Owners of small and mid-sized gardens want their grass kept short without spending a weekend hour on it. They need a robotic lawn mower with its own charging dock. It lives outdoors from spring to autumn, in sun, rain and the spray of a garden hose. It works unattended inside a buried boundary wire, turns in tight corners and goes back to charge by itself.

Children and pets use the same lawn. Anyone must be able to stop the machine with a slap of the palm, and lifting it must stop it too. Owners change the cutting height without turning the mower over, and carry it with one hand. It will meet garden furniture, path edges and roots.

It joins an 18 V product range. The mains adapter (24 V, 1.5 A) and the boundary wire are given.

| Need | Target or limit |
|---|---|
| Yearly volume | 20,000 |
| Lawn | up to 500 m², all of it mown every two days |
| Run per charge | 1.15 h at a mean 33 W |
| Cutting width | at least 180 mm |
| Cutting height | 35 mm or lower, up to 60 mm or higher |
| Slope | at least 40% |
| Mower, overall | at most 670 x 470 x 290 mm, 12 kg |
| Dock footprint | at most 800 x 500 mm |
| Blade tip to the mower's side | at least 90 mm |
| Blades at rest after a stop or a lift | within 2 s |
| Water | mower IPX6, dock IPX5 |
| Palm on the stop control | 150 N |
| Picked up in a snatch | 1.5 times its weight |
| Path edge hit at full speed | 30 mm high, no damage |
| Root under the cutter | carries the mower's weight, no damage |

---

**Grass per hour, and what carries the mower**

I start from the lawn. A 200 mm cut at 0.35 m/s sweeps about 250 m² an hour, or 288 m² in 1.15 h. Three charges a day for two days give some 1,700 m² of swath, 3.5 times the lawn. That leaves room for overlap and for driving home. The energy is 33 W x 1.15 h = 38 Wh, so five 18650 cells at 18 V and 2.5 Ah (45 Wh) are enough while new. At 1.35 A they need at least 1.9 h to refill. But three charges a day make some 540 in six months, and such cells then commonly keep about 80%, or 36 Wh. Before release the pack must get cells of about 3.5 Ah, which would keep 50 Wh.

For the running gear I weigh four driven wheels against two driven wheels and two casters. At 12 kg, on a 366 mm wheelbase and with a friction of 0.6, four fixed wheels resist a turn on the spot with about 13 N m, and they tear turf to do it. Two driven wheels at the tail with free casters under the nose avoid both, and need no steering motor.

The wheels are 228 mm across. On a 40% slope, 12 kg with a rolling resistance of a tenth needs 3.1 N m per wheel. At the 10.7 kg that I hold the mower to, it is 49 N x 0.114 m / 2 = 2.8 N m. A 42 mm planetary gearmotor gives 3 N m continuously and 6 at its peak, at 29 rpm. Its own bearings would see the wheel load from 43 mm away, so a PA6-GF30 mount carries a 6900 bearing 26 mm from the tread's middle. The bearing is pressed into the bare mount by its outer ring. The shaft then slides through and is bonded, so no pressing force reaches the gearbox. The price is that a drive unit comes out whole for service.

Each caster turns on one bent 8 mm rod of C45. I estimate 130 N when it hits a 30 mm edge at full speed. At the stem's cross-pin hole, 76.5 mm above the axle, that is 9.9 N m and about 220 MPa, which C45 bears: even normalised it yields at about 340. An edge met askew bends the stem partly across that hole, which is weaker and has still to be worked out.

**Cutting without a heavy blade**

A rigid steel bar, 200 x 40 x 2 mm, would hold about 15 J at 2,500 rpm and deliver it to whatever it hits. Three swinging blades of 420 stainless weigh under 3 g each and carry about 0.6 J apiece. They fold back on a stone, and some 15 N of centrifugal force holds them out. Their tips run at a radius of 99.6 mm. A 50 W brushless motor drives the disc directly.

A guard cut off straight at 86 mm from the disc's axis would leave 14 mm of the blades' circle bare fore and aft, with only the shell to shield it. The guard therefore runs on to 105 mm, 5 mm beyond the tips. Ahead it keeps its height, and its corners are slanted to clear the casters' swing. Behind it steps down to a lip, which passes 3 mm under the tub at the highest cut.

For the height I consider a pivoted arm. At 150 mm long, over the 25 mm range that the brief asks for, it tilts the disc so that one edge ends 17 mm above the other. A straight slide keeps the disc level. The motor's cup therefore runs on two 8 mm stainless rods, and an M8 lead screw in a brass nut moves it by 40 mm. The lead angle is 3.2°, against a friction angle of about 6° for greased steel on brass, so it holds its height without current. The rods stand in line with the screw, so its thrust can't cock them.

The cutter hangs 108 mm ahead of the rods. Its estimated 15 N loads the bushes, and lifting then takes about 27 N with friction. The drive is rated at 60 N.

**A wet machine with a loose coat**

An outer shell sealed against a hose would be large, and it couldn't move. I separate the jobs. A tub and lid of PP-GF30 enclose the main board and the drive motors, under a 4 mm silicone cord squeezed by a quarter and fifteen screws. A rubber bellows seals the moving cutter, lip seals the shafts, and diaphragms the stop button's posts.

The ASA shell hangs over this on four rubber posts. A contact strip at the nose would miss a chair leg at the side; a floating shell feels a bump from anywhere. It moves 6 mm each way until two pegs meet rings on the lid, and magnets in the pegs tell Hall sensors which way it went.

I don't carry the mower by that shell. A finger pocket in the rear panel, screwed to the tub, takes the 160 N snatch. The pull acts below the screws, so each lower one sees about 160 x 58 / 38 / 2 = 122 N. Over 7 mm of full thread that is about 1.4 MPa of shear, and PP-GF30 bears over ten times as much.

**Stopping**

The stop button works two switches in series through a steel yoke. Pressed at its front or rear edge it rocks, and still drives the switches in by about 1.2 mm; they trip at 0.8. A palm's 150 N in the middle lands on four ribs, 36 mm² in all, at about 4 MPa. A press clears a latch that cuts the motor supply and lays a brake resistor across it.

Without a holding brake, a mower stopped on a slope could roll away. Straight down a 40% slope it holds 39 N x 0.114 m / 2 = 2.2 N m at the wheel, but askew one wheel bears more, so I ask for 3 N m. Through the 100:1 gearbox that is 0.03 N m, from a spring-applied brake behind each drive motor. At 24 mm across, it passes 2.5 mm above the battery bay. The motor supply holds it open, so the latch sets it too. At 1 W or less each while released, the two take 2.3 of the 7 Wh in reserve, and their 0.14 kg stays within the 10.7 kg.

When the nose is lifted, the caster stems drop 8 mm and their magnets leave two sensors. Lifting by the tail unloads the casters last, and a tilt sensor that allows for a 40% slope would let the drive wheels rise by over 130 mm first. Before release those wheels need sensors that feel the weight come off them, which the design doesn't have yet. Each drive unit is screwed fast to the tub, so how far it may give under the weight, and how it stays sealed as it does, has to be worked out first.

**Dock**

A dock that only met the nose would be smaller, but a 20 mm rut under the wheels would take the 26 mm high charge pads off its contacts. The mower therefore stands on the plate with all four wheels. Each pad is 46 mm wide against a 12 mm contact, which forgives 17 mm sideways. A buffer takes the drives' peak thrust, 2 x 6 / 0.114 = 105 N.

**Making and building it**

At 20,000 a year the housings are injection moulded, with screw bosses and ribs in the same shot. That asks for draft and thin ribs: the shell is 3 mm thick and its ribs 1.1 to 1.2 at their edges. Blades, contacts and pads are stamped. Motors, bearings, shaft seals, switches and the pack are bought.

Looms run through forks along the tub's walls, and the cutter's lead hangs in a loop for its travel. The shell's charge lead ends in a sealed plug that goes in from below.

The cutter module is built first and goes into the tub, followed by drive units, casters, boards and the lid with its console. Battery, guard, disc, wheels and rear panel come next, and the shell is pressed on and plugged in last. For service the shell's ball studs pull out of their posts, the pack comes out from below, and each blade has one screw.

**Check against the brief**

- Volume: met by the choice of processes.
- Lawn: met on swept area; the pattern is to be tested.
- Run: 38 of 45 Wh, 40 with the brakes, on a new pack; missed on an aged one until the cells are larger; the 33 W mean is to be tested.
- Cutting width: met, 199 mm.
- Cutting height: met, 30 to 70 mm, moved by a motor with the mower on its wheels.
- Slope: 2.8 of 3 N m straight uphill, to be tested with the brakes' weight on board; turns on the slope, grip on wet grass and the brakes' hold askew to be tested.
- Mower: met, 606 x 420 x 260 mm over the button, up to 12 mm more in length and width with the shell's float; 10.7 kg.
- Dock: met, 713 x 451 mm.
- Blade tip to side: met, 98 mm with the shell pushed over.
- Blade stop: estimated at 1.7 s, to be tested; missed when lifted by the tail, until the drive wheels have lift sensors.
- IPX6 and IPX5: to be tested.
- Sun: ASA weathers well; the PP and PC parts need UV-stabilised grades, not specified yet.
- Boundary wire and homing: two coils sense the wire; the steering is to be tested.
- Palm: bearing stress on the ribs is low, 4 MPa where ASA yields at about 40; the whole button is to be tested.
- Snatch and path edge: sized above, to be tested; an edge met askew is still to be worked out.
- Root: to be tested, and the weakest point. With all 105 N under the guard's front edge, 213 mm from the rods, each rod sees 11.2 N m, and about 240 MPa where its foot is bored for the screw. That is above the yield of soft 304, so I order the bar cold-drawn, with a yield of at least 350 MPa.

A danger and a trade-off remain. The guard is open below, fore and aft, to let the grass in. Before release a test must show that a child's foot or hand can't get to the blades. The window is bonded and the diaphragms are staked in, so a worn keypad or diaphragm means a new console.

design.py (build123d, millimetres) builds the pieces and their assembly, and ends with product, the parts list, where each made piece names the folder of its shop programs. Its other words: bodies: what moves as one, the first standing still; joins: how the copies of a body hold; joints: a tree, each at 0 in the pose drawn; stops: copies that meet at the end of a range; couples: gears, screws, belts and cables; followers: pushed along until they touch; springs: their two ends; cables: drawn only; order: each copy with the way it comes from, and how far; show: about six seconds of the product at work; slings: cloth or cord fast to two bodies; bends: pressed aside as the other moves; in_place: wound, tied or threaded where it sits; yearly: how many are made in a year; spec: the ratings, loads, sizes and flows of such a product; turn: leaves its place by turning; drives: what moves each axis; tools: tool points with their payload. Part 1 of 4:

FILE: design.py
"""Robotic lawn mower, 606 x 420 x 258, standing nose first on its charging dock."""
import math
from functools import cache

from build123d import *


# The mower's frame: x to its left, y to its tail, z from the ground that it stands on, the origin under the drive axle.
DECK = 19  # the dock's deck above the floor
WALL = 3
DRAFT, CORE_DRAFT = math.tan(math.radians(0.75)), math.tan(math.radians(0.54))
SIDES = (1, -1)
AXLE_Z, TRACK = 114, 358
BIG_PILOT, BIG_CLEAR, BIG_BOSS = 3.1, 4.4, 8.4  # for 3.9 thread-forming screws
SMALL_PILOT, SMALL_CLEAR, SMALL_BOSS = 2.3, 3.3, 6.2  # for 2.9 thread-forming screws
ACROSS = Plane.YZ  # side profiles (y, z), drawn out along x
FACING = Plane.XZ  # front profiles (x, z), drawn out along -y

# Shell. One row for each station from tail to nose: the spine (y, z); the brow, valley and belt lines (x, y, z);
# the skirt's foot (x, y); and how far the wheel arch swells between valley and belt.
SKIN = [
    ((146, 224), (84, 146, 221), (150, 146, 199), (208.8, 146, 124), (210.2, 146), 22),
    ((122, 232.5), (84, 122, 230), (146, 126, 212), (208.2, 129, 164), (210.2, 120), 13),
    ((92, 241.5), (85, 92, 239), (138, 98, 230), (207.6, 106, 203), (210.2, 90), 9),
    ((60, 248.5), (87, 60, 246), (130, 64, 240), (207.1, 73, 231.5), (210.2, 58), 9),
    ((28, 254), (91, 28, 251), (124, 29, 245), (206.8, 33, 248.5), (210.2, 26), 9),
    ((-6, 257), (98, -8, 253), (122, -9, 246.5), (206.7, -10, 252), (210.2, -8), 9),
    ((-42, 257.5), (111, -46, 251.5), (129, -49, 243), (206.9, -52, 242.5), (210.2, -40), 7),
    ((-76, 257.3), (127, -84, 248), (142, -85, 230), (207.3, -89, 220), (210.2, -70), 6),
    ((-106, 257), (139, -120, 242), (160, -116, 203), (207.6, -117, 188), (210.2, -98), 4),
    ((-130, 256.6), (141, -150, 239), (176, -137, 177), (207.6, -133, 153), (210.2, -124), 2),
    ((-148, 256.3), (140, -175, 237.5), (177, -158, 176), (206.2, -145, 136), (209.6, -146), 0),
    ((-163, 256), (139, -198, 236), (174, -182, 181), (202, -172, 134), (204.8, -172), 0),
    ((-177, 255.8), (137, -226, 234.5), (170, -218, 182), (200, -212, 132.5), (203.4, -212), 0),
    ((-189, 255.6), (134, -260, 232.5), (168, -262, 180), (199, -264, 130.5), (202.4, -264), 0),
    ((-199, 255.4), (131, -292, 231), (165, -306, 178), (197.5, -318, 128), (201, -318), 0),
    ((-207, 255.2), (125, -321, 229.5), (160, -346, 177), (191, -368, 126), (194.4, -369), 0),
    ((-213, 255), (113, -345, 228), (143, -378, 175), (170, -410, 124.5), (172.6, -412.4), 0),
    ((-217, 254.9), (94, -361, 227), (116, -400, 174), (135, -437, 123.5), (136.4, -440), 0),
    ((-220, 254.8), (67, -370, 226.5), (81, -411, 173.5), (92, -449, 123), (92.4, -452.2), 0),
    ((-222, 254.7), (35, -374, 226.5), (42, -415, 173), (46, -452.5, 122.7), (46, -455.7), 0),
    ((-223.5, 254.7), (0, -375, 226.5), (0, -416, 173), (0, -453.5, 122.7), (0, -456.7), 0)]
SKIN_FOOT = 30
TAIL = [(0, 139, 221), (70, 138.6, 219), (130, 137.8, 207), (175, 136.4, 188), (215, 134.5, 168)]  # x, y, height of the chamfer's lower edge
ARCH_R, ARCH_TIP_Z, SKIRT_Z = 129.5, 158, 49
TAIL_NOTCH = [(150, 100, 0), (150, 160, 2), (128, 166, 6), (118, 196, 8)]
# Visor: its face, as plan points at heights VISOR_Z, from the tail to the nose; its outline from the side
VISOR_Z = (165, 255)
VISOR_FACE = [((177, -105), (139, -105)), ((170, -198), (132, -190)), ((162, -292), (122, -268)), ((155, -340), (114, -305)),
              ((140, -374), (103, -331)), ((116, -393), (86, -347)), ((86, -402), (65, -354)), ((45, -406.5), (35, -358)), ((0, -407.5), (0, -358.6))]
VISOR_T, LEDGE_Z, LEDGE_Y, LEDGE_RISE = 2, 173, -403, 0.068
VISOR_H, VISOR_TIP_Y, VISOR_HEEL_Y = 46, -137, -188
PANEL = [(86, 177.5, 5), (80, 217, 6)]
VISOR_SCREWS, VISOR_SEAT_Z = [(90, -374), (144, -235)], 196
# Console surround
SURROUND = [(0, -327, 400), (80, -317, 20), (104, -112, 30), (64, -41, 22)]
OPENING = [(66, -249, 12), (88, -113, 14), (55, -59, 12)]
GUTTER_Z, GUTTER_W, DRAIN_Y, DRAIN_D = 238, 11, -46.5, 6
SURROUND_SCREWS, SURROUND_DEPTHS = [(77, -290), (93.5, -150), (35, -47)], (9, 12, 16.5)
# Bumper
BUMPER_T, BORDER_T, LIP_T = 2.5, 3.3, 6.6
BUMPER_SIDE = [(-480, 118, 0), (-372, 122.6, 14), (-333, 60, 0), (-480, 60, 0)]
BUMPER_FIELD = [(-480, 60, 0), (-480, 108, 0), (-376, 111.8, 7), (-343, 60, 0)]
BUMPER_CHIN = [(77, 125, 0), (75, 106, 0), (62, 79, 9)]
LIP_SIDE = [(-480, 61.3, 0), (-480, 70.3, 0), (-440, 70.7, 0), (-300, 63.5, 20), (-286, 52.3, 0.6)]
UNDER_LIP = [(-480, 40), (-480, 68.4), (-302.4, 60.4), (-284, 46.4), (-284, 40)]
PAD_X, PAD_Z, PAD_W, PAD_H, PAD_R, PAD_T, PAD_Y = 27, 100, 46, 26, 10, 1.21, -452
BUMPER_SCREWS, TAB_Z, TAB_T, TAB_W = [(76, -443), (132, -430)], 110, 2.6, 14  # four brackets, screwed up to bosses in the shell
TONGUE_X, TONGUE_Y, TONGUE_LOW, TONGUE_TOP = 188, (-312, -302, -280), 53.8, 56.8  # each wing's end hooks behind the skirt
CLIP_Y, CLIP_Z, CLIP_ARM, CLIP_T, CHARGE_LEAD_D = -432, 124, 10.5, 1.2, 5  # the charge lead's P-clip
# Shell suspension: rubber posts, and two pegs with magnets that move in rings on the lid
POSTS, STUD_DEPTHS = [(100, 68), (106, -283)], (13, 15.5)
BALL_Z, BALL_D, STUD_SEAT_Z = 214, 10, 224
PEG_X, PEG_Y, PEG_D, PEG_Z, FLOAT = 48, 38, 10, 203, 6
PEG_GUSSET, PEG_GUSSET_Z = 15, 210
DECK_RIB_Z, DECK_RIB_Y = 225, -18
POST_EAR, POST_FOOT, POST_COLLAR, POST_COLLAR_D, POST_THROAT = 15.5, 2.8, 2.3, 6, 7.4
BUMP_SENSOR = (PEG_X - 3, PEG_Y + 6, 194)  # off the magnet's axis, so that the field tells which way the shell moves
MAGNET_D, MAGNET_H, MAGNET_SEAT_R = 6, 3, 3.05
PAD_BACK, DIMPLE_WALL = 2.2, 2.5

# Chassis: a sealed tub and lid
CHASSIS = [(128, -372, 50), (128, 98, 20)]
CASE_WALL, RIM_Z, TUB_DRAFT, CORD_D, CORD_OUT = 3.5, 160, 0.026, 4, 2.5
TAIL_FLOOR, SUMP_FLOOR, MID_FLOOR, NOSE_FLOOR = 65, 84, 110, 130
FLOOR = [(130, TAIL_FLOOR, 0), (-46, TAIL_FLOOR, 5), (-54, SUMP_FLOOR, 4), (-79, SUMP_FLOOR, 5), (-81, MID_FLOOR, 4), (-250, MID_FLOOR, 6), (-262, NOSE_FLOOR, 5),
         (-400, NOSE_FLOOR, 0), (-400, 200, 0), (130, 200, 0)]
LID_SCREWS = [(139, -300), (139, -210), (139, -125), (139, -48), (139, 55), (104, 109), (55, -383)]
LID_SCREWS = [*LID_SCREWS, *((-x, y) for x, y in LID_SCREWS), (0, 109)]
LID_Z, BACK_Z, PLINTH_Z = 183, 200, 231
BACK, PLINTH = [(84, -70, 12), (80, 88, 14)], [(68, -256, 16), (90, -47, 16)]
WALL_RIBS, PACK_W, PACK_L = (-280, -235, -190, -150, -105, -62, 42, 62), 72, 93.6
BAY_Y, BAY_W, BAY_L, BAY_ROOF, BAY_LEAD = 20, 80, 102, 96, (0, 44)
PACK_Z, PACK_H, PACK_SOCKET_H, PACK_PAD = 70, 24, 7, (60, 36, 3)
COVER_SCREWS, COVER_T, GASKET_T, GASKET_SQUEEZED = [(51, -20), (51, 60)], 3, 2, 1.3
PORT_X, PORT_R, PORT_SCREW = 136, 23.5, 25
TAIL_SCREWS, TAIL_BOSS_Y = [(76, 90), (76, 128)], 109
MAIN_BOARD_Y, MAIN_BOARD_Z, MAIN_BOARD, MAIN_HOLES = 17, 142, (150, 112), [(68, -49), (68, 49)]
LOOP_BOARD_Y, LOOP_BOARD_Z, LOOP_BOARD, LOOP_HOLES = -352, 141, (152, 24), [(48, 0)]
HALL_BOARD, HALL_PEG, HALL_SENSOR, BOARD_T = (-17, 13, 12), -5.6, 9, 1.6
CHARGE_PORT, VENT = (0, -320), (25, -292)
SOCKET_MOUTH, PLUG_END = 12, 42  # below the floor
RAIN_X, RAIN_Y, LIFT_SENSOR_Z = 7, -233, 161
SEAL_SEAT, SCREW_SEAL_D, FITTING_SEAL_D = 0.8, 6.5, 14.5  # counterbores for O-rings 4 x 1 and 12 x 1
LOOP_LEAD_X, CHARGE_LEAD_X, CUTTER_LEAD_X, LEAD_Z = -103, -110, 98, 131
CABLE_FORKS = [((-100, -106.2, -113.8), (-205, -135)), ((94.3, 101.7), (-115,))]  # the tines' x, and the forks' y
BUSH_SEAT, BEARING_SEAT, TAG_T = 10, 21.92, 0.3  # reamed (H7) and bored after moulding
# Rear panel
PANEL_PLAN = [(124, 90, 0), (122, 128, 8), (102, 147, 6)]
PANEL_BACK = [(131.5, 55.5, 0), (139, 109, 20), (144, 121, 10), (144, 154, 8), (140.5, 163, 8), (139.7, 192, 0)]
PANEL_EDGE = [(99, 75, 0), (117, 66, 2), (119.5, 56.5, 2), (150, 54.5, 0), (150, 192.5, 0), (137, 192, 0), (137.6, 157.4, 1.5), (114.5, 156.8, 0), (114.5, 143, 0), (99, 142.6, 0)]
PANEL_WALL = 2.8
HANDLE_HALF, HANDLE_LOW, HANDLE_TOP = 56, 58, 92  # a pocket for the carrying hand, open below
# Cutter, about its own axis and at the lowest cut
CUTTER_Y, CUT_LOW, LIFT = -170, 30, 40
BLADES, BLADE_R, BLADE_L, BLADE_W, BLADE_T, BLADE_TIP, BLADE_HOLE, BLADE_BEVEL = 3, 75, 35, 18, 0.61, 24.6, 6.3, 25
DISC_R, DISC_LOW, DISC_TOP, DISC_SCREW_R, HUB_R = 82, 31, 39.5, 17, 25.5
DISC_HUB_TOP, INSERT_HOLE, LEAD_IN = 47, 5.6, 0.5
GUARD_R, GUARD_HALF, GUARD_LOW, GUARD_SCREW_R = 130, 86, 27, 33
GUARD_REACH, GUARD_LIP = [(61, GUARD_HALF, 0), (28, 105, 0)], (38, 40.8)  # beyond the blades' circle; behind, a low lip that passes under the tub when the cutter is up
CUP_R, CUP_LOW, CUP_TOP, MOTOR_SCREW_R = 40, 56, 175, 18
CHIMNEY_R, CHIMNEY_TOP, FRAME_Z, RING_SCREWS = 66.5, 148, 150, [(52, 61), (80, 0), (40, -69)]
GUIDE_X, GUIDE_LOW, SLIDER_LOW, SLIDER_HIGH = 45, 113, 132, 181  # the guides stand in line with the lead screw, so that its thrust can't cock them
GUIDE_TOP = SLIDER_HIGH + 1 + LIFT
GUIDE_FLOAT = 0.4  # the second rod finds its place in a slot, so far each way, before its screw is tightened
SCREW_Y, SCREW_LOW, SCREW_HEAD, SCREW_TOP, SCREW_PITCH, NUT_SCREW_X = 108, 155.7, 165.3, 220, 1.25, 9.3
THRUST_Z, THRUST_TOP, KEEPER_R, LIFT_MOTOR_SCREW_X = 157, 163, 14.3, 8.5  # a 6900 bearing takes the lead screw's thrust both ways
JOURNAL_D, CIRCLIP_GROOVE, SCREW_SOCKET, SOCKET_DEPTH = 10, (9.6, 1.1), (4.1, 3.6), 7.5
TAIL_POST = (64, SCREW_Y)
FRAME_SCREWS = [*RING_SCREWS, TAIL_POST]
SCREW_COLLAR, SCREW_BLANK, NUT_D, NUT_BODY, NUT_FLANGE_D, NUT_FLANGE = 12, 7.2, 11.5, 6, 25, 3
HUB_D, HUB_BORE, DISC_BORE = 20, (10.04, 9.04), (8.04, 7.04)  # each bore and its size across the flat
HOME_X, HOME_Y, HOME_Z = 25, 84, 158
FOLD_IN, FOLD_OUT, FOLD_PITCH, FOLDS, CUFF_Z = 44.5, 62, 16, 4, 74
# Drive wheels, along their own z, which points outward from the middle of the tread
WHEEL_R, TREAD_R, RIM_R, SIDEWALL_R, TYRE_HALF = 114, 107, 103.5, 93, 22
LUGS, LUG_H = 11, 7.25
LUG_ROWS = [(7, 10.5, 20, 20.8, 21.7), (-7, -4.4, 0, 4.4, 7), (-21.7, -20.8, -20, -10.5, -7)]  # along the axle: a lug's foot, shoulder, crest, shoulder and foot
CAP_R, CAP_SEAT, CAP_PAD_W, CAP_CENTRE_R = 65.5, 16, 40, 24.5
WEB_Z, HUB_PILOT_D, HUB_LOW, HUB_FLANGE, WHEEL_SCREW_R, WHEEL_RIBS = 2, 18, -14, 6, 18, 12
MOUNT_Z, MOUNT_T, BEARING_Z, GEARBOX_SCREW_R, HUB_SCREW_CLEAR = PORT_X - TRACK / 2, 4, -29, 17.5, 5.4
DRIVE_SHAFT_D = 9.98  # 10 f7, a sliding fit in the 6900 bearing
# Casters
CASTER_X, CASTER_Y, CASTER_R, CASTER_HALF, CASTER_SEAM = 100, -366, 50, 24, 12
TRAIL, CASTER_BEARINGS = 25, (-23.5, 3.5)
CASTER_HUB, SPACER_RIB_Z = CASTER_BEARINGS[1] + 7, CASTER_BEARINGS[0] + 8
STEM_Y = CASTER_Y + TRAIL
ROD_D, ROD_BEND, ROD_OUT, ROD_OVER_Z, ROD_END = 7.938, 13, 41, 110, CASTER_HUB - 0.3  # the end screw clamps the bearings' inner rings
STEM_TOP, STEM_DROP, TUBE_TOP, TUBE_R, CROSS_PIN_D, STEM_PIN_Z, AXLE_PIN_X = 161, 8, 152, 8.5, 3, 126.5, -26
# Console
POD = [(43, -223, 11), (56, -110, 12), (41, -85, 10)]
POD_TOP, POD_SHOULDER, POD_DECK, POD_STEP_Y, POD_WALL = 253, 243, 251, -138, 2.4
WINDOW, WINDOW_T = [(34.6, -213.6, 4), (43, -140.2, 1.5)], 1.5
KEY_PITCH, KEY_Y, KEY_W, KEY_L, KEY_SHEET, DIGITS_Y = 24, -155, 21, 17, 1.2, -186
KEY_WEB, KEY_WEB_T = 1.7, 0.5  # the web on which each key sinks
BUTTON = [(41, -133, 3), (44.5, -113, 5), (33, -97, 4)]
BUTTON_TOP, BUTTON_LOW, BUTTON_TRAVEL, BUTTON_WALL = 259.5, 253, 2, 2.2
# A yoke under the deck holds the button down at its front and rear edges. Pressed at one edge, the button rocks about the other,
# and its skirt has room to sink by 3: the switches are then pushed in by 1.2, and trip at 0.8
BUTTON_FLOOR, BUTTON_RIBS, BUTTON_STOPS = 250, (-10, 0, 10), (-38, -10, 10, 38)
YOKE, YOKE_Z, YOKE_T, YOKE_REST = [(28, -16, 3), (40, -5, 3), (40, 5, 3), (28, 16, 3)], 244.2, 1.21, 15
BUTTON_POST_X, BUTTON_POST_Y, BUTTON_POST_D = 24, -115, 5.9
WELL_D, WELL_Z, WELL_TOP, DIAPHRAGM_Z, SHIM_Z, SPRING_Z = 21.6, 244.5, 254, 245.7, 247.8, 249.4
SHIM_SEAT_R, STAKES, STAKE_W, STAKE_H, STAKE_R, FURROW_R = 9.05, 4, 4, 1, 8, 9.5
SPRING_D, SPRING_WIRE, SPRING_FREE = 8, 0.6, 16
POD_SCREWS, CONSOLE_BOARD_Z, CONSOLE_BOARD = [(28, -207), (42, -130)], 232.4, [(34, -213, 4), (47, -135, 4), (44, -104, 4)]
SWITCH_X, SWITCH_PINS, PLUNGER_TOP, PLUNGER_STROKE = 36, (-3.58, 1.5, 6.58), 8.8, 1.9
# Dock, from the floor
PLATE = [(0, -591, 600), (83, -587, 24), (101, -519, 24), (204, -458, 36), (228, 123, 54)]
PLATE_WALL, PLATE_TOP_HALF, TERRACES, TERRACE_W, TERRACE_H, PLATE_RIB_PITCH = 4, 206, 4, 8, 2.6, 58
RAILS, RAIL_H = [[(66, -392), (66, -290), (14, -180)], [(49, -392), (49, -294), (9, -208)]], 14
PEG_HOLES = [(134, -468), (187, -430), (140, 70)]
GRIP_PITCH, GRIP_DEPTH, GRIP_FRONT, GRIP_BACK, WIRE_SLOT = 23, 1.5, -126, 44, 7
LABEL = (42, 40, 7, 180, -297)
TOWER = [[(69, -578, 15), (92, -500, 3)], [(65.5, -571, 13), (88.5, -502, 3)], [(59, -562, 10), (79, -507, 3)]]  # at the deck, the crease and the top
TOWER_WALL, TOWER_BASE, HOOD_CREASE, HOOD_TOP, HOOD_RISE, HOOD_SEAM_Y, HOOD_SEAM_Z = 2.6, 33, 171, 202, 0.15, -509, 152
HOOD_SCREW_X, HOOD_SCREW_Y, HOOD_SCREW_Z, LATCH_Y, LATCH_Z, TUNNEL_R = 32, -575, 39, -530, 52, 11
SEAM_GAP, SEAM_LAP, LAP_T, BAFFLE_Y, BAFFLE_TOP = 0.3, 3.5, 1.5, -515.4, 70  # a lip behind the hood's seam, and a wall between the drain and the board
GROMMET_HOLE, GROMMET_PANEL, EDGE_BREAK = 6, 1.5, 1.2
NOSE_Y, NOSE_HALF, NOSE_TOP, LAMP_Z = -479, 44, 58, 143
BUFFER_Y, BUFFER_HALF, BUFFER_TOP = -468, 14, 100  # stops the mower before its pads overbend the contacts
INLET_X, INLET_Y, INLET_Z, INLET_D, INLET_L, INLET_COLLAR = 50, -533, DECK + 5.5, 9, 28, (4, 8)
CONTACT_W, CONTACT_T, CONTACT_Z, CONTACT_HOLE, CONTACT_FOOT, CONTACT_BEND, CONTACT_R, CONTACT_LEG, CONTACT_TAIL = 12, 0.61, 40, 8, 51, 44, 2, 36.5, 6
GUSSET_X, GUSSET_ROOT_Y, GUSSET_TOE_Y, GUSSET_TOP = 60, -502, -568, 110  # carry a push on the tower's face to its screws
TOWER_SCREWS, DOCK_BOARD_Y, DOCK_BOARD_Z, DOCK_BOARD, DOCK_HOLES = [(GUSSET_X, -563), (GUSSET_X, -521)], -539, 58, (104, 42), [(46, -15), (46, 15)]

# Sockets on the boards, about each board's middle, but the console's in the mower's frame
MAIN_SOCKETS = {"battery": (0, 48), "left drive": (36, 48), "right drive": (-36, 48), "cutter": (44, -48), "lift": (14, -48), "home": (-6, -48), "console": (-28, -48),
                "charge": (-52, -48), "loop": (-68, -24), "left bump": (68, 22), "right bump": (-68, 22)}
LOOP_SOCKETS = {"main": (-16, 6), "left lift": (36, 6), "right lift": (-36, 6)}
CONSOLE_SOCKETS = {"main": (-6, -130), "rain": (0, -186)}
DOCK_SOCKETS = {"contacts": (0, 14), "lamp": (-24, 14), "supply": (22, -13), "boundary": (-22, -13)}
HALL_SOCKET, PLUG_H, CABLE_HOLE = -12.5, 7, (19, -566)


def both(corners):
    """A symmetric outline from its right half."""
    return [*corners, *((-c[0], *c[1:]) for c in corners[::-1] if c[0])]


def pairs(points):
    return [(side * p[0], *p[1:]) for p in points for side in SIDES]


def around(r, count, start=0.0):
    return [(r * math.cos(a), r * math.sin(a)) for a in (math.radians(start + 360 * k / count) for k in range(count))]


def oblong(w, h, r, x=0.0, y=0.0):
    return [(x + w / 2, y - h / 2, r), (x + w / 2, y + h / 2, r), (x - w / 2, y + h / 2, r), (x - w / 2, y - h / 2, r)]


def outline(corners, inset=0.0, z=0.0):
    """A closed line through corners (x, y, radius), moved inward by inset."""
    points = [Vector(c[0], c[1], z) for c in corners]
    turn = math.copysign(1, sum(a.cross(b).Z for a, b in zip(points, points[1:] + points[:1])))
    edges, ends = [], []
    for k, corner in enumerate(corners):
        a, b = (points[k] - points[k - 1]).normalized(), (points[(k + 1) % len(points)] - points[k]).normalized()
        inward = (Vector(-a.Y, a.X) + Vector(-b.Y, b.X)) * turn / (1 + a.dot(b))
        tip = points[k] + inward * inset
        if len(corner) < 3 or not corner[2]:
            ends.append((tip, tip))
            continue
        convex = math.copysign(1, a.cross(b).Z * turn)
        r = max(corner[2] - inset * convex, 0.4)
        reach = r * abs(a.cross(b).Z) / (1 + a.dot(b))
        ends.append((tip - a * reach, tip + b * reach, tip + (inward - inward.normalized()) * r * convex))
    for this, following in zip(ends, ends[1:] + ends[:1]):
        if len(this) == 3:
            edges.append(Edge.make_three_point_arc(this[0], this[2], this[1]))
        edges.append(Edge.make_line(this[1], following[0]))
    return Wire(edges)


def tiers(corners, *levels, on=Plane.XY):
    """A solid through an outline at levels (height, inset): drafted walls, chamfers and steps."""
    return Solid.make_loft([on * outline(corners, inset, z) for z, inset in levels], ruled=True)


def prism(corners, start, end, inset=0.0, on=Plane.XY):
    return Solid.extrude(on * Face(outline(corners, inset, start)), on.z_dir * (end - start))


def drafted(corners, root, tip, inset=0.0, on=Plane.XY):
    """A block that has its outline at the tip and widens toward its root."""
    return tiers(corners, (root, inset - abs(tip - root) * DRAFT), (tip, inset), on=on)


def side_cut(corners, inset=0.0):
    return prism(corners, -250, 250, inset, ACROSS)


def turned(profile, at=(0, 0, 0), on=Plane.XY):
    """A body of revolution from corners (radius, height, corner radius)."""
    origin = on.from_local_coords(at)
    return Solid.revolve(Plane(origin, on.x_dir, -on.y_dir) * Face(outline(profile)), 360, Axis(origin, on.z_dir))


def pin(x, y, root, tip, d, slope=DRAFT, on=Plane.XY):
    """A boss, or the core pin of a hole: d across at its tip, wider at its root."""
    high = abs(tip - root)
    base = Plane(on.from_local_coords((x, y, root)), on.x_dir, on.z_dir * (tip - root))
    return Solid.make_cone(d / 2 + high * slope, d / 2, high, base) if slope else Solid.make_cylinder(d / 2, high, base)


def hole(x, y, start, end, d, on=Plane.XY):
    return pin(x, y, start, end, d, 0, on)


def pilot(x, y, mouth, floor, d, on=Plane.XY):
    """A blind screw hole with a lead-in."""
    way = math.copysign(1, floor - mouth)
    ease = abs(floor - mouth) * CORE_DRAFT * (abs(floor - mouth) > 9)
    return turned([(0, mouth - way), (d / 2 + 0.4, mouth - way), (d / 2 + 0.4, mouth), (d / 2, mouth + way * 0.5), (d / 2 - ease, floor), (0, floor)], (x, y, 0), on)


def sealed_hole(x, y, face, far):
    """A hole for an M4 screw, with a seat for its O-ring in one face; three nibs keep the ring there until it is covered."""
    way = math.copysign(1, far - face)
    seat = hole(x, y, face - way * 0.1, face + way * SEAL_SEAT, SCREW_SEAL_D) - [hole(x + dx, y + dy, face - way, far, 1.4) for dx, dy in around(SCREW_SEAL_D / 2 + 0.35, 3, 30)]
    return hole(x, y, face - way * 0.1, far + way, BIG_CLEAR) + seat


def rib(a, b, root, tip, t=1.5, on=Plane.XY):
    across = (Vector(b) - Vector(a)).normalized().cross(Vector(0, 0, t / 2))
    return drafted([tuple(p)[:2] for p in (Vector(a) + across, Vector(b) + across, Vector(b) - across, Vector(a) - across)], root, tip, on=on)


def slab(low, high):
    return Solid.make_box(1200, 1400, high - low, Plane((-600, -900, low)))


def ring(inner, outer, low, high, x=0.0, y=0.0):
    return turned([(inner, low), (outer, low), (outer, high), (inner, high)], (x, y, 0))


def with_flat(d, across_flat, low, high):
    """A shaft's end, or its bore, with one flat."""
    return hole(0, 0, low, high, d) & prism(oblong(2 * d, 2 * d, 0, across_flat - 1.5 * d, 0), low - 1, high + 1)


def bore_mouth(z, way, d):
    """The lead-in of a bore with a flat, which runs from z along way."""
    return pin(0, 0, z, z + way * (1 + LEAD_IN), d - 2, 1)


def spun(solid, count, start=0.0):
    return [solid.rotate(Axis.Z, start + 360 * k / count) for k in range(count)]


def bezier(points, t):
    while len(points) > 1:
        points = [a + (b - a) * t for a, b in zip(points, points[1:])]
    return points[0]


def half_ring(points):
    """A curve from the tail to the nose, where it crosses the centreline squarely."""
    last = Vector(-points[-2].X, 0, 0) if points[-2].X > 0.01 else points[-1] - points[-2]
    return Edge.make_spline(points, [points[1] - points[0], last], parameters=list(range(len(points))), scale=False)


def moved_in(bands, depth):
    """Bands of points (each a list of half rings), moved inward square to the surface; creases are mitred."""
    def normal(band, r, c):
        ring = band[r]
        ahead = ring[c + 1] if c + 1 < len(ring) else Vector(-ring[-2].X, ring[-2].Y, ring[-2].Z)
        along, down = ahead - ring[max(c - 1, 0)], band[min(r + 1, len(band) - 1)][c] - band[max(r - 1, 0)][c]
        if ring[0].X == 0:
            along, down = ring[min(c + 1, len(ring) - 1)] - ring[max(c - 1, 0)], Vector(1, 0, 0)
        return along.cross(down).normalized()

    ways = [[[normal(band, r, c) for c in range(len(ring))] for r, ring in enumerate(band)] for band in bands]
    for upper, lower in zip(ways, ways[1:]):
        upper[-1] = lower[0] = [(a + b) / (1 + a.dot(b)) for a, b in zip(upper[-1], lower[0])]
    out = [[[p - n * depth for p, n in zip(ring, way)] for ring, way in zip(band, normals)] for band, normals in zip(bands, ways)]
    for band, given in zip(out, bands):
        for ring in band:
            ring[0], ring[-1] = Vector(ring[0].X, given[0][0].Y, ring[0].Z), Vector(0, ring[-1].Y, ring[-1].Z)
    return out


@cache
def skin_bands():
    """Roof, flank and skirt, each as half rings through the stations."""
    roof, flank, skirt = [], [], []
    for (y, z), brow, valley, belt, foot, swell in SKIN:
        spine, brow, valley, belt = Vector(0, y, z), Vector(brow), Vector(valley), Vector(belt)
        run, fall = Vector(brow.X, brow.Y - y, 0), Vector(0, 0, brow.Z - z)
        roll = min(-fall.Z / 18, 1)
        crown = [spine, spine + run * (0.33 + 0.23 * roll), spine + run * 0.7 + fall * (0.4 - 0.3 * roll), brow]
        roof.append([bezier(crown, k / 8) for k in range(9)])
        out = Vector(0, belt.Y, belt.Z - AXLE_Z).normalized() * swell
        side = [brow, brow + (valley - brow) * 0.6, valley, valley + (belt - valley) * 0.1, valley + (belt - valley) * 0.4 + out, valley + (belt - valley) * 0.78 + out, belt]
        flank.append([bezier(side, k / 10) for k in range(11)])
        skirt.append([belt, Vector(*foot, SKIN_FOOT)])
    return [[list(ring) for ring in zip(*band)] for band in (roof, flank, skirt)]


@cache
def skin(depth=0.0):
    """The shell's body, or the same body depth further in."""
    bands = moved_in(skin_bands(), depth)
    bands[-1][-1] = [Vector(p.X, p.Y, SKIN_FOOT - depth) for p in bands[-1][-1]]
    faces = [face for band in bands for face in Shell.make_loft([Wire([half_ring(ring)]) for ring in band]).faces()]
    faces += [face.mirror(Plane.YZ) for face in faces]
    edges = [edge for face in faces for edge in face.edges()]
    back, foot = bands[-1][-1][0].Y, SKIN_FOOT - depth
    sill = Edge.make_line(bands[-1][-1][0], (-bands[-1][-1][0].X, back, foot))
    for lies_in in (lambda p: abs(p.Y - back) < 1e-4, lambda p: abs(p.Z - foot) < 1e-4):
        faces.append(Face(Wire([sill, *(e for e in edges if all(lies_in(e @ t) for t in (0, 0.5, 1)))])))
    body = Solid(Shell(faces)).fix()
    tail = [Wire.make_polygon([(x, y + 7 - depth, z - 190), (x, y - 1.5 - depth, z - depth * 0.3), (x, y - 36 - depth, z + 64 - depth * 0.3), (x, 200, z + 64), (x, 200, z - 190)])
            for x, y, z in both(TAIL)[len(TAIL):] + TAIL]
    return body - Solid.make_loft(tail)


def upright(rows, heights, depth):
    """A body round the nose between two half rings at two heights, moved in by depth."""
    band = moved_in([[[Vector(*row[k], heights[k]) for row in rows] for k in (1, 0)]], depth)[0]
    wires = []
    for z in heights:
        points = [a + (b - a) * ((z - a.Z) / (b.Z - a.Z)) for a, b in zip(*band)]
        points += [Vector(-p.X, p.Y, z) for p in points[-2::-1]]
        ways = [points[1] - points[0], points[-1] - points[-2]]
        wires.append(Wire([Edge.make_spline(points, ways, parameters=list(range(len(points))), scale=False), Edge.make_line(points[-1], points[0])]))
    return Solid.make_loft(wires, ruled=True)


def ledge_z(y):
    return LEDGE_Z + LEDGE_RISE * (y - LEDGE_Y)


def visor_body(depth):
    return upright(VISOR_FACE, VISOR_Z, depth)


def visor_side(high, inset=0.0):
    """From the side: all above the ledge and ahead of the visor's slanted end, up to high above the ledge."""
    slant = (VISOR_TIP_Y - VISOR_HEEL_Y) / (ledge_z(VISOR_TIP_Y) + VISOR_H - ledge_z(VISOR_HEEL_Y))
    end_y = VISOR_HEEL_Y + high * slant / (1 - slant * LEDGE_RISE)
    return side_cut([(-470, ledge_z(-470), 0), (VISOR_HEEL_Y, ledge_z(VISOR_HEEL_Y), 24), (end_y, ledge_z(end_y) + high, 0.8), (-470, ledge_z(-470) + high, 0)], inset)


def apron(out):
    """The skirt round the nose, out further outward."""
    rows = [[tuple(Vector(belt) + (Vector(*foot, SKIN_FOOT) - Vector(belt)) * ((belt[2] - z) / (belt[2] - SKIN_FOOT)))[:2] for z in (40, 135)] for _, _, _, belt, foot, _ in SKIN[11:]]
    return upright(rows, (40, 135), -out)


@cache
def shell_body(depth=0.0):
    """The skin, less the visor's seat and the well under the console surround."""
    seat = visor_side(64, -depth) - visor_body(VISOR_T + 0.1 + depth)
    well = tiers(both(SURROUND), (GUTTER_Z - depth * 0.8, 0.2 - depth * 0.8), (270, -0.4 - depth * 0.8))
    return skin(depth) - seat - well


def skirt_cuts():
    """Wheel arches, the skirt's lower edge and the notch over the rear panel."""
    lean = math.radians(10)
    front = Vector(-ARCH_R * math.cos(lean), AXLE_Z + ARCH_R * math.sin(lean))
    corner = Vector(front.X - (front.Y - SKIRT_Z) * math.tan(lean), SKIRT_Z)
    under = side_cut([(200, 0, 0), (200, ARCH_TIP_Z, 0), (0, ARCH_TIP_Z, 0), (front.X, front.Y, 0), (corner.X, corner.Y, 13), (-292, 52, 0), (-300, 57, 0), (-480, 65, 0), (-480, 0, 0)])
    arches = [hole(0, AXLE_Z, side * 115, side * 250, 2 * ARCH_R, ACROSS) & slab(front.Y, 300) for side in SIDES]
    return [under, *arches, prism(both(TAIL_NOTCH), -150, -118, on=FACING)]


def pad_place(x):
    return oblong(PAD_W, PAD_H, PAD_R, x, PAD_Z)


def skirt_slots():
    """Slots in the nose, open below, for the bumper's pockets and brackets."""
    slots = [both([(PAD_X + PAD_W / 2 + 5, 40, 0), (PAD_X + PAD_W / 2 + 3.5, PAD_Z + PAD_H / 2 + 3.5, 10)])]
    half = TAB_W / 2 + 0.3
    slots += [[(x + half + 1.2, 40), (x + half, TAB_Z), (x - half, TAB_Z), (x - half - 1.2, 40)] for x, _ in pairs(BUMPER_SCREWS)]
    return [prism(slot, 420, 470, on=FACING) for slot in slots]


def visor_dimples(out=0.0):
    return [pin(x, y, 232, VISOR_SEAT_Z - out, SMALL_BOSS + 0.8 + 2 * out, 0.02) for x, y in pairs(VISOR_SCREWS)]


def make_shell():
    (rear_x, rear_y), (front_x, front_y) = POSTS
    with BuildPart() as fittings:  # what hangs under the roof
        add([pin(x, y, 256, STUD_SEAT_Z, 10.2) for x, y in pairs(POSTS)])
        add([pin(x, y, 256, PEG_Z, PEG_D) for x, y in pairs([(PEG_X, PEG_Y)])])
        add([rib((-rear_x, y), (rear_x, y), 258, DECK_RIB_Z, 1.2) for y in (DECK_RIB_Y, PEG_Y, rear_y)])
        add([rib((x, DECK_RIB_Y - 2), (x, rear_y), 258, DECK_RIB_Z + 0.5, 1.2) for x in (-rear_x, -PEG_X, 0, PEG_X, rear_x)])
        add([rib((x, front_y), (x * 1.3, front_y), 256, STUD_SEAT_Z + 3, 1.2) for x in (front_x, -front_x)])
        add(visor_dimples(DIMPLE_WALL))
        add([rib((x - dx, y - dy), (x + dx, y + dy), 258, PEG_GUSSET_Z, 1.1) for x, y in pairs([(PEG_X, PEG_Y)]) for dx, dy in ((PEG_GUSSET, 0), (0, PEG_GUSSET))])
        add([solid for x, y in pairs(BUMPER_SCREWS) for solid in (pin(x, y, 150, TAB_Z - 1, SMALL_BOSS + 0.4), rib((x, y), (x * 1.03, y - 9), 150, TAB_Z + 1, 1.2))])
        add(pin(CLIP_ARM, CLIP_Y, 165, CLIP_Z, BIG_BOSS - 0.6))
    with BuildPart() as shell:
        add(shell_body())
        add(shell_body(WALL) - fittings.part, mode=Mode.SUBTRACT)
        add(skirt_cuts(), mode=Mode.SUBTRACT)
        add([prism(both(SURROUND), 228, 280, GUTTER_W), *skirt_slots(), *visor_dimples()], mode=Mode.SUBTRACT)
        add([hole(0, DRAIN_Y, GUTTER_Z - 4, GUTTER_Z + 1, DRAIN_D), *(hole(x, y, GUTTER_Z - 4, GUTTER_Z + 1, SMALL_CLEAR) for x, y in pairs(SURROUND_SCREWS)),
             *(hole(x, y, VISOR_SEAT_Z - 4, VISOR_SEAT_Z + 1, SMALL_CLEAR) for x, y in pairs(VISOR_SCREWS)),
             *(pilot(x, y, TAB_Z, TAB_Z + 17.5, 2.4) for x, y in pairs(BUMPER_SCREWS)), pilot(CLIP_ARM, CLIP_Y, CLIP_Z, CLIP_Z + 20.5, BIG_PILOT),
             *(pilot(side * x, y, STUD_SEAT_Z, STUD_SEAT_Z + deep, 4) for (x, y), deep in zip(POSTS, STUD_DEPTHS) for side in SIDES),
             *(turned([(0, PEG_Z - 1), (MAGNET_SEAT_R, PEG_Z - 1), (MAGNET_SEAT_R, PEG_Z + MAGNET_H), (2.6, PEG_Z + MAGNET_H), (2.2, 248), (0, 248)], (x, y, 0)) for x, y in pairs([(PEG_X, PEG_Y)]))],
            mode=Mode.SUBTRACT)
    return shell.part


def panel_frame():
    """Square to the visor's face at the nose, with heights as seen from the front."""
    (_, low), (_, high) = VISOR_FACE[-1]
    rise = Vector(0, high - low, VISOR_Z[1] - VISOR_Z[0]).normalized()
    return Plane((0, low, VISOR_Z[0]), (1, 0, 0), (0, -rise.Z, rise.Y)), rise.Z


def panel_block(inset):
    frame, foreshortened = panel_frame()
    return prism(both([(x, (z - VISOR_Z[0]) / foreshortened, r) for x, z, r in PANEL]), -20, 10, inset, frame)


def make_visor():
    with BuildPart() as visor:
        add(visor_body(0) & visor_side(VISOR_H, 0.2))
        add(visor_body(VISOR_T) - [pin(x, y, 232, VISOR_SEAT_Z, SMALL_BOSS) for x, y in pairs(VISOR_SCREWS)], mode=Mode.SUBTRACT)
        add([pilot(x, y, VISOR_SEAT_Z, VISOR_SEAT_Z + 8, SMALL_PILOT) for x, y in pairs(VISOR_SCREWS)], mode=Mode.SUBTRACT)
        add(panel_block(0), mode=Mode.SUBTRACT)
    return visor.part


def make_visor_panel():
    with BuildPart() as panel:
        add(visor_body(0.2) & panel_block(0.4))
        add(visor_body(VISOR_T + 0.05), mode=Mode.SUBTRACT)
    return panel.part


def funnel(out=0.0, bottom=GUTTER_Z - 5):
    """The bevelled opening round the console."""
    return tiers(both(OPENING), (bottom, 9.5 - out), (246 - out * 0.4, 9 - out), (262, -3 - out * 1.25))


def make_surround():
    with BuildPart() as surround:
        add(skin(-0.4) & prism(both(SURROUND), GUTTER_Z, 280, 0.4))
        add(skin(2) - [funnel(2.4), *(pin(x, y, 260, GUTTER_Z - 1, SMALL_BOSS) for x, y in pairs(SURROUND_SCREWS))], mode=Mode.SUBTRACT)
        add([funnel(), *(pilot(x, y, GUTTER_Z, GUTTER_Z + deep, SMALL_PILOT) for (x, y), deep in zip(SURROUND_SCREWS, SURROUND_DEPTHS) for x in (x, -x))], mode=Mode.SUBTRACT)
    return surround.part


def bumper_bracket(x, y):
    """A shelf on two cheeks, which reaches in through the skirt."""
    cheeks = [rib((x + side * (TAB_W / 2 - 1.1), y - 20), (x + side * (TAB_W / 2 - 1.1), y + 5.6), TAB_Z - 1, TAB_Z - 12, 1.3) for side in SIDES]
    return (drafted(oblong(TAB_W, 26, 0, x, y - 7), TAB_Z, TAB_Z - TAB_T) + cheeks) & apron(1.5)


def wing_tongue():
    """It passes under the skirt's edge, and slides in behind the skirt where that steps down."""
    front, root, tip = TONGUE_Y
    plate = prism([(front, TONGUE_LOW), (tip, TONGUE_LOW), (tip, TONGUE_TOP - 0.5), (front, TONGUE_TOP)], TONGUE_X, 220, on=ACROSS)
    plan = prism([(TONGUE_X, front), (TONGUE_X + 9, front), (TONGUE_X + 9.8, tip - 7), (TONGUE_X + 6, tip), (TONGUE_X, tip)], 50, 60)
    stays = [(rib((TONGUE_X + 4, y), (220, y), TONGUE_TOP + 5, TONGUE_LOW, 2.4) & apron(LIP_T - 1.5)) - (apron(0.2) - plate) for y in (front + 1.5, root - 1.5)]
    return (plate & plan) + stays

def make_bumper():
    over_lip = side_cut([(-480, 66), (-280, 57), (-280, 140), (-480, 140)])
    with BuildPart() as bumper:
        add(apron(BORDER_T) & side_cut(BUMPER_SIDE) & over_lip)
        add(side_cut(BUMPER_FIELD) - prism(both(BUMPER_CHIN), 430, 480, on=FACING) - apron(BUMPER_T), mode=Mode.SUBTRACT)
        add(apron(LIP_T) & side_cut(LIP_SIDE))
        add([apron(0.2), apron(BORDER_T + 0.4) & side_cut(UNDER_LIP)], mode=Mode.SUBTRACT)
        add(drafted(oblong(2 * PAD_X + PAD_W, PAD_H, PAD_R, 0, PAD_Z), -PAD_Y + 6, -PAD_Y - PAD_T - PAD_BACK, -PAD_BACK, FACING) & apron(1.5))
        add([*(bumper_bracket(x, y) for x, y in pairs(BUMPER_SCREWS)), wing_tongue(), wing_tongue().mirror(Plane.YZ)])
        for x in (PAD_X, -PAD_X):
            add(tiers(pad_place(x), (-PAD_Y - PAD_T, -0.2), (-PAD_Y + 10, -0.9), on=FACING), mode=Mode.SUBTRACT)
            add(hole(x, PAD_Z, 440, 460, 3.4, FACING), mode=Mode.SUBTRACT)
        add(drafted(oblong(3.6, PAD_H - 2, 1.5, 0, PAD_Z), 440, -PAD_Y + 3.6, on=FACING), mode=Mode.SUBTRACT)  # cores out the bar between the pads
        add([hole(x, y, TAB_Z - TAB_T - 1, TAB_Z + 1, SMALL_CLEAR + 0.3) for x, y in pairs(BUMPER_SCREWS)], mode=Mode.SUBTRACT)
    return bumper.part


def make_charge_pad():
    with BuildPart() as pad:
        with BuildSketch():
            RectangleRounded(PAD_W, PAD_H, PAD_R)
            Circle(1.5, mode=Mode.SUBTRACT)  # for an M3 clinch stud
        extrude(amount=PAD_T)
    return pad.part


def make_shell_post():
    """A hollow post of 70 Shore A with a socket for a ball stud; it bends when the shell is bumped"""
    ball = BALL_Z - LID_Z
    with BuildPart() as post:
        with BuildSketch():
            RectangleRounded(24, 2 * POST_EAR + 14, 6)
            with Locations((0, POST_EAR), (0, -POST_EAR)):
                Circle(POST_COLLAR_D / 2 + 0.1, mode=Mode.SUBTRACT)
        extrude(amount=POST_FOOT)
        add(turned([(0, 0), (10.3, 0), (8.6, ball + 5.5, 1.5), (0, ball + 5.5)]))
        add(turned([(0, -1), (7.6, -1), (6.4, ball - 7.5, 2), (0, ball - 7.5)]), mode=Mode.SUBTRACT)
        with Locations((0, 0, ball)):
            Sphere(BALL_D / 2, mode=Mode.SUBTRACT)
        add(turned([(0, ball), (POST_THROAT / 2, ball), (POST_THROAT / 2, ball + 3.9), (5.4, ball + 6), (0, ball + 6)]), mode=Mode.SUBTRACT)
    return post.part


def hall_places():
    """Where each Hall board is screwed down: lift at both casters, bump under both pegs, and the cutter's home."""
    lift = [Pos(side * CASTER_X, STEM_Y + 25, LIFT_SENSOR_Z) * Rot(0, 0, -90) for side in SIDES]
    bump = [Pos(x, y + HALL_SENSOR, z) * Rot(0, 0, -90) * Rot(180, 0, 0) for x, y, z in pairs([BUMP_SENSOR])]
    return lift, bump, Pos(HOME_X, HOME_Y + HALL_SENSOR, HOME_Z) * Rot(0, 0, -90)


def hall_seat(place, high, deep):
    """A boss with a peg beside it, and the boss's hole."""
    seat = pin(0, 0, -high, 0, SMALL_BOSS) + [rib((0, 0), (HALL_PEG - 1.6, 0), -high, 0, 2.2), hole(HALL_PEG, 0, -1, 2, 1.8)]
    return place * seat, place * pilot(0, 0, 0, -deep, SMALL_PILOT)


def bay(out=0.0):
    return tiers(oblong(BAY_W, BAY_L, 5, 0, BAY_Y), (TAIL_FLOOR - 1, -0.5 - out), (BAY_ROOF + out, -out))


def pack_ribs():
    """They hold the battery in its bay."""
    sides = [((side * (PACK_W / 2 + 0.15), BAY_Y + y), (side * BAY_W, BAY_Y + y)) for side in SIDES for y in (-28, 28)]
    ends = [((x, BAY_Y + side * (PACK_L / 2 + 0.15)), (x, BAY_Y + side * BAY_L)) for side in SIDES for x in (-22, 22)]
    return [rib(a, b, BAY_ROOF + 1, TAIL_FLOOR + 18, 1.6) for a, b in sides] + [rib(a, b, BAY_ROOF + 1, TAIL_FLOOR + 7, 1.6) for a, b in ends]


def board_towers(out=0.0):
    return [pin(x, y + MAIN_BOARD_Y, TAIL_FLOOR - 1, MAIN_BOARD_Z - 13 + (13 if out > 2 else out), 4.2 + 1.7 * out, 0.04) for x, y in pairs(MAIN_HOLES)]


def frame_posts():
    """Where the lift frame's posts stand, and on which floor."""
    return [(x, CUTTER_Y + y, floor) for posts, floor in ((RING_SCREWS, MID_FLOOR), ([TAIL_POST], SUMP_FLOOR)) for x, y in pairs(posts)]


def post_cores(out=0.0):
    """They hollow the lift frame's posts and the lift sensors' posts from below."""
    return [*(pin(x, y, floor - 1, FRAME_Z - 14 + out, 3.4 + 2 * out, 0.025) for x, y, floor in frame_posts()),
            *(place * pin(0, 0, NOSE_FLOOR - 1 - LIFT_SENSOR_Z, out - 11, 3.2 + 2 * out) for place in hall_places()[0])]


def chimney(out=0.0):
    return pin(0, CUTTER_Y, MID_FLOOR - 1, CHIMNEY_TOP + (not out), 2 * (CHIMNEY_R + out))


def tub_body(depth=0.0):
    walls = tiers(both(CHASSIS), (50, (RIM_Z - 50) * TUB_DRAFT + depth), (RIM_Z + bool(depth), depth))
    return walls & side_cut(FLOOR, depth)


def inward(x, y):
    """The point of the tub's wall that is nearest to a screw of the lid."""
    (half, front, _), (_, back, _) = CHASSIS
    return max(-half + 2, min(half - 2, x)), max(front + 2, min(back - 2, y))


def make_tub():
    lift, _, _ = hall_places()
    seats = [hall_seat(place, LIFT_SENSOR_Z - NOSE_FLOOR - 1, 9) for place in lift]
    loop = [(x, LOOP_BOARD_Y + y) for x, y in pairs(LOOP_HOLES)]
    stems = pairs([(CASTER_X, STEM_Y)])
    ports = [(y, AXLE_Z + z) for y, z in around(PORT_SCREW * math.sqrt(2), 4, 45)]
    with BuildPart() as tub:
        add(tub_body())
        # the rim with the seal's groove, and the lid's screw bosses outside it
        add(tiers(both(CHASSIS), (RIM_Z - 6.4, 1), (RIM_Z - 5.8, -7.3), (RIM_Z, -7.5)))
        add([pin(x, y, RIM_Z, RIM_Z - 14, BIG_BOSS) for x, y in LID_SCREWS])
        add([rib((x, y), inward(x, y), RIM_Z - 4, RIM_Z - 13, 1.6) for x, y in LID_SCREWS])
        # ports for the drive units, and bosses for the rear panel
        for side in SIDES:
            add([pin(0, AXLE_Z, side * 124, side * PORT_X, 2 * PORT_R + 8.6, on=ACROSS), *(pin(y, z, side * 124, side * PORT_X, BIG_BOSS, on=ACROSS) for y, z in ports)])
            add([rib((y * 0.72, AXLE_Z + (z - AXLE_Z) * 0.72), (y, z), side * 124, side * (PORT_X - 1), 1.8, ACROSS) for y, z in ports])
        add([pin(x, z, -94, -TAIL_BOSS_Y, BIG_BOSS, on=FACING) for x, z in pairs(TAIL_SCREWS)])
        add(tub_body(CASE_WALL), mode=Mode.SUBTRACT)
        add(tiers(both(CHASSIS), (RIM_Z - 3, -2 * CORD_OUT), (RIM_Z + 1, -2 * CORD_OUT - 0.1)) - tiers(both(CHASSIS), (RIM_Z - 4, 0), (RIM_Z + 2, 0.1)), mode=Mode.SUBTRACT)
        # what stands on the floor
        add([solid & slab(TAIL_FLOOR + 1, RIM_Z) for solid in (bay(CASE_WALL), *board_towers(2.4))])
        add(chimney(CASE_WALL) & slab(MID_FLOOR + 1, RIM_Z))
        add([pin(x, y, TAIL_FLOOR + 1, TAIL_FLOOR + 14, BIG_BOSS) for x, y in pairs(COVER_SCREWS)])
        add([rib(a, b, BAY_ROOF + 1, MAIN_BOARD_Z, 1.6) for a, b in (((-6, MAIN_BOARD_Y), (6, MAIN_BOARD_Y)), ((0, MAIN_BOARD_Y - 6), (0, MAIN_BOARD_Y + 6)))])
        add([pin(x, y, floor + 1, FRAME_Z, BIG_BOSS - 0.6) for x, y, floor in frame_posts()])
        add([rib((x, CUTTER_Y + y), (x * 0.85, CUTTER_Y + y * 0.85), MID_FLOOR + 1, CHIMNEY_TOP - 3, 1.5) for x, y in pairs(RING_SCREWS)])
        add([rib((x, y - 4), (x, y + 4), MID_FLOOR + 1, LEAD_Z + 7, 1.6) for tines, forks in CABLE_FORKS for x in tines for y in forks])
        add([rib((side * 67.5, y), (side * 125, y), MID_FLOOR + 1, MID_FLOOR + 13, 1.7) for side in SIDES for y in (CUTTER_Y - 9, CUTTER_Y + 9)])
        add([rib((x, CUTTER_Y - 66), (x, CHARGE_PORT[1] + 22), MID_FLOOR + 1, NOSE_FLOOR + 9, 1.6) & tub_body(1) for x in (-9, 9)])
        add([rib((side * 119.5, y), (side * 129, y), TAIL_FLOOR, RIM_Z - 7, 1.2) & tub_body(1) for side in SIDES for y in WALL_RIBS])
        add([pin(x, y, NOSE_FLOOR + 1, TUBE_TOP, 2 * TUBE_R) for x, y in stems])
        add([rib((x, y), (x + dx, y + dy), NOSE_FLOOR + 1, TUBE_TOP - 11, 1.8) for x, y in stems for dx, dy in around(16, 4, 45)])
        add([*(pin(x, y, NOSE_FLOOR + 1, LOOP_BOARD_Z, SMALL_BOSS) for x, y in loop), *(seat for seat, _ in seats)])
        # openings and holes
        add([bay() - pack_ribs(), chimney(), *board_towers()], mode=Mode.SUBTRACT)
        add([pin(0, AXLE_Z, side * (PORT_X + 1), side * 120, 2 * PORT_R, on=ACROSS) for side in SIDES], mode=Mode.SUBTRACT)
        add([*(pilot(x, y, RIM_Z, RIM_Z - 11.5, BIG_PILOT) for x, y in LID_SCREWS),
             *(pilot(y, z, side * PORT_X, side * (PORT_X - 10), BIG_PILOT, ACROSS) for side in SIDES for y, z in ports),
             *(pilot(x, z, -TAIL_BOSS_Y, -TAIL_BOSS_Y + 12, BIG_PILOT, FACING) for x, z in pairs(TAIL_SCREWS)),
             *(pilot(x, y, TAIL_FLOOR, TAIL_FLOOR + 11.5, BIG_PILOT) for x, y in pairs(COVER_SCREWS)),
             *(pilot(x, y + MAIN_BOARD_Y, MAIN_BOARD_Z, MAIN_BOARD_Z - 10.5, SMALL_PILOT) for x, y in pairs(MAIN_HOLES)),
             *(pilot(x, y, FRAME_Z, FRAME_Z - 11.5, BIG_PILOT) for x, y, _ in frame_posts()), *post_cores(),
             *(pilot(x, y, LOOP_BOARD_Z, LOOP_BOARD_Z - 8.6, SMALL_PILOT) for x, y in loop),
             *(hole(x, y, NOSE_FLOOR - 1, TUBE_TOP + 1, BUSH_SEAT) for x, y in stems),  # for flanged bushes 8 x 10
             *(hole(x, y, NOSE_FLOOR - 1, NOSE_FLOOR + 4, 12.2) for x, y in (CHARGE_PORT, VENT)),  # for M12 x 1.5 fittings
             *(hole(x, y, NOSE_FLOOR - 1, NOSE_FLOOR + SEAL_SEAT, FITTING_SEAL_D) for x, y in (CHARGE_PORT, VENT)),
             hole(*BAY_LEAD, BAY_ROOF - 1, BAY_ROOF + 4, 18), *(bore for _, bore in seats)], mode=Mode.SUBTRACT)
    return tub.part


def lid_body(depth=0.0):
    low = RIM_Z - 6 * bool(depth)
    base = tiers(both(CHASSIS), (low, 2.6 + depth * 0.92), (LID_Z - depth, 6 + depth))
    back = tiers(both(BACK), (LID_Z - 5, depth - 3), (BACK_Z - depth, depth))
    plinth = tiers(both(PLINTH), (LID_Z - 5, depth - 16), (PLINTH_Z - depth, depth * 0.75))
    return base + back + plinth


def rain_pins():
    return pairs([(RAIN_X, RAIN_Y)])


def post_ears():
    return [(x, y + side * POST_EAR) for x, y in pairs(POSTS) for side in SIDES]


def make_lid():
    _, bump, _ = hall_places()
    seats = [hall_seat(place, 4, 9) for place in bump]
    with BuildPart() as lid:
        add(lid_body())
        add([drafted(both(CHASSIS), RIM_Z, RIM_Z + CASE_WALL, -7.5), *(pin(x, y, RIM_Z, RIM_Z + CASE_WALL, 10.5) for x, y in LID_SCREWS)])
        add(tiers(both(CHASSIS), (RIM_Z - 4, CASE_WALL + 0.6), (RIM_Z + 1, CASE_WALL + 0.25)))  # locates in the tub
        add(lid_body(CASE_WALL) - tiers(both(CHASSIS), (RIM_Z - 7, -2), (RIM_Z - 4.5, -2)), mode=Mode.SUBTRACT)
        add([pin(x, y, LID_Z - 2, LID_Z - 12.5, SMALL_BOSS) for x, y in post_ears()])
        add([pin(x, y, LID_Z - 1, LID_Z + POST_COLLAR, POST_COLLAR_D) for x, y in post_ears()])  # the posts' screws seat on these
        add([*(seat for seat, _ in seats), *(place * pin(0, 0, -4, -11.5, SMALL_BOSS) for place in bump)])
        add([rib((-121, y), (121, y), LID_Z + 30, LID_Z - 9, 1.4) & lid_body(1) for y in (-325, -270, 8)])
        for x, y in pairs([(PEG_X, PEG_Y)]):  # rings that stop the shell's pegs, each with a drain
            add(pin(x, y, BACK_Z - 1, BACK_Z + 8, PEG_D + 2 * FLOAT + 5) - [pin(x, y, BACK_Z + 9, BACK_Z, PEG_D + 2 * FLOAT), prism(oblong(12, 3, 0, x * 1.25, y), BACK_Z, BACK_Z + 9)])
        add([pin(x, y, PLINTH_Z - 1, CONSOLE_BOARD_Z, SMALL_BOSS) for x, y in pairs(POD_SCREWS)])
        add([prism(both([(22, -200, 4), (33, -175, 4), (33, -122, 2), (SWITCH_X + 9, -122, 3), (SWITCH_X + 9, -106, 4)]), PLINTH_Z - 4, PLINTH_Z + 1),  # under the console's board
             *(hole(x, y, RIM_Z - 1, RIM_Z + 4, BIG_CLEAR) for x, y in LID_SCREWS),
             *(hole(x, y, PLINTH_Z - 4, PLINTH_Z + 2, SMALL_CLEAR) for x, y in pairs(POD_SCREWS)),
             *(sealed_hole(x, y, PLINTH_Z, PLINTH_Z - CASE_WALL) for x, y in rain_pins()),
             *(pilot(x, y, LID_Z + POST_COLLAR, LID_Z - 10.5, 2.4) for x, y in post_ears()), *(bore for _, bore in seats)], mode=Mode.SUBTRACT)
    return lid.part


def make_seal_cord():
    path = outline(both(CHASSIS), -CORD_OUT, RIM_Z - 3 + CORD_D / 2)
    with BuildPart() as cord:
        with BuildSketch(Plane(path @ 0, z_dir=path % 0)):
            Circle(CORD_D / 2)
        sweep(path=path)
    return cord.part


def cover_outline():
    return oblong(BAY_W + 36, BAY_L + 18, 8, 0, BAY_Y)


def make_battery_cover():
    face = TAIL_FLOOR - GASKET_SQUEEZED
    with BuildPart() as cover:
        add(tiers(cover_outline(), (face - COVER_T, 0.08), (face, 0)))
        add([pin(x, y, face - 1, TAIL_FLOOR, 7) for x, y in pairs(COVER_SCREWS)])  # stop the gasket's squeeze
        add(drafted(oblong(BAY_W, BAY_L, 5, 0, BAY_Y), face - 1, PACK_Z, 0.2) - drafted(oblong(BAY_W, BAY_L, 5, 0, BAY_Y), PACK_Z + 1, face, 2.1))
        add([rib((-BAY_W / 2 + 1, BAY_Y + y), (BAY_W / 2 - 1, BAY_Y + y), face - 1, PACK_Z, 1.6) for y in (-30, 0, 30)])
        add([hole(x, y, face - 4, TAIL_FLOOR + 1, BIG_CLEAR) for x, y in pairs(COVER_SCREWS)], mode=Mode.SUBTRACT)
    return cover.part


def make_battery_gasket():
    with BuildPart() as gasket:
        with BuildSketch():
            RectangleRounded(BAY_W + 13, BAY_L + 13, 11)
            RectangleRounded(BAY_W + 1, BAY_L + 1, 5, mode=Mode.SUBTRACT)
        extrude(amount=GASKET_T)
    return gasket.part


def panel_body(depth=0.0):
    """All ahead of the rear panel's back, sides and chamfers."""
    back = [(y - depth, z, r) for y, z, r in [(128, 30, 0), *PANEL_BACK[1:-1], (139.5, 200, 0)]]
    return side_cut([(80, 30, 0), *back, (80, 200, 0)]) & prism(both([(x, y - 20 * (y < 100), r) for x, y, r in PANEL_PLAN]), 20, 210, depth)


def panel_wells(out=0.0):
    return [pin(x, z, -150, -TAIL_BOSS_Y - 2.6 + out, 8.6 + 2 * out, 0.02, FACING) for x, z in pairs(TAIL_SCREWS)]


def panel_room(wall):
    return panel_body(wall) & side_cut([(70, 20), (150, 20), (150, 156.8 - wall), (70, 158.2 - wall)])


def make_rear_panel():
    roof = TAIL_SCREWS[0][0] - 5
    handle = [rib((-roof, HANDLE_TOP), (roof, HANDLE_TOP), -150, -104, 1.6, FACING), rib((-HANDLE_HALF, HANDLE_LOW), (HANDLE_HALF, HANDLE_LOW), -150, -121, 1.8, FACING),
              *(rib((side * HANDLE_HALF, HANDLE_LOW - 0.5), (side * HANDLE_HALF, HANDLE_TOP), -150, -120, 1.6, FACING) for side in SIDES)]
    with BuildPart() as panel:
        add(panel_body() & side_cut(PANEL_EDGE))
        add(panel_room(PANEL_WALL) - [*panel_wells(2.6), *handle, *(rib((x, HANDLE_TOP), (x, 160), -150, -116, 1.4, FACING) for x in (-38, 0, 38))], mode=Mode.SUBTRACT)
        add([*panel_wells(), *(hole(x, z, -100, -115, BIG_CLEAR, FACING) for x, z in pairs(TAIL_SCREWS))], mode=Mode.SUBTRACT)
    return panel.part


def pod_body(depth=0.0):
    low = PLINTH_Z + GASKET_SQUEEZED - bool(depth)
    body = tiers(both(POD), (low, depth), (POD_SHOULDER - depth * 0.3, 0.4 + depth), (POD_TOP, 7.4 + depth * 1.2))
    return body & slab(200, POD_DECK - depth) if depth else body - prism(oblong(200, 100, 0, 0, POD_STEP_Y + 50), POD_DECK, 260)


def button_posts():
    return pairs([(BUTTON_POST_X, BUTTON_POST_Y)])


def key_opening():
    return oblong(2 * KEY_PITCH + KEY_W + 2 * KEY_WEB, KEY_L + 2 * KEY_WEB, 2, 0, KEY_Y)
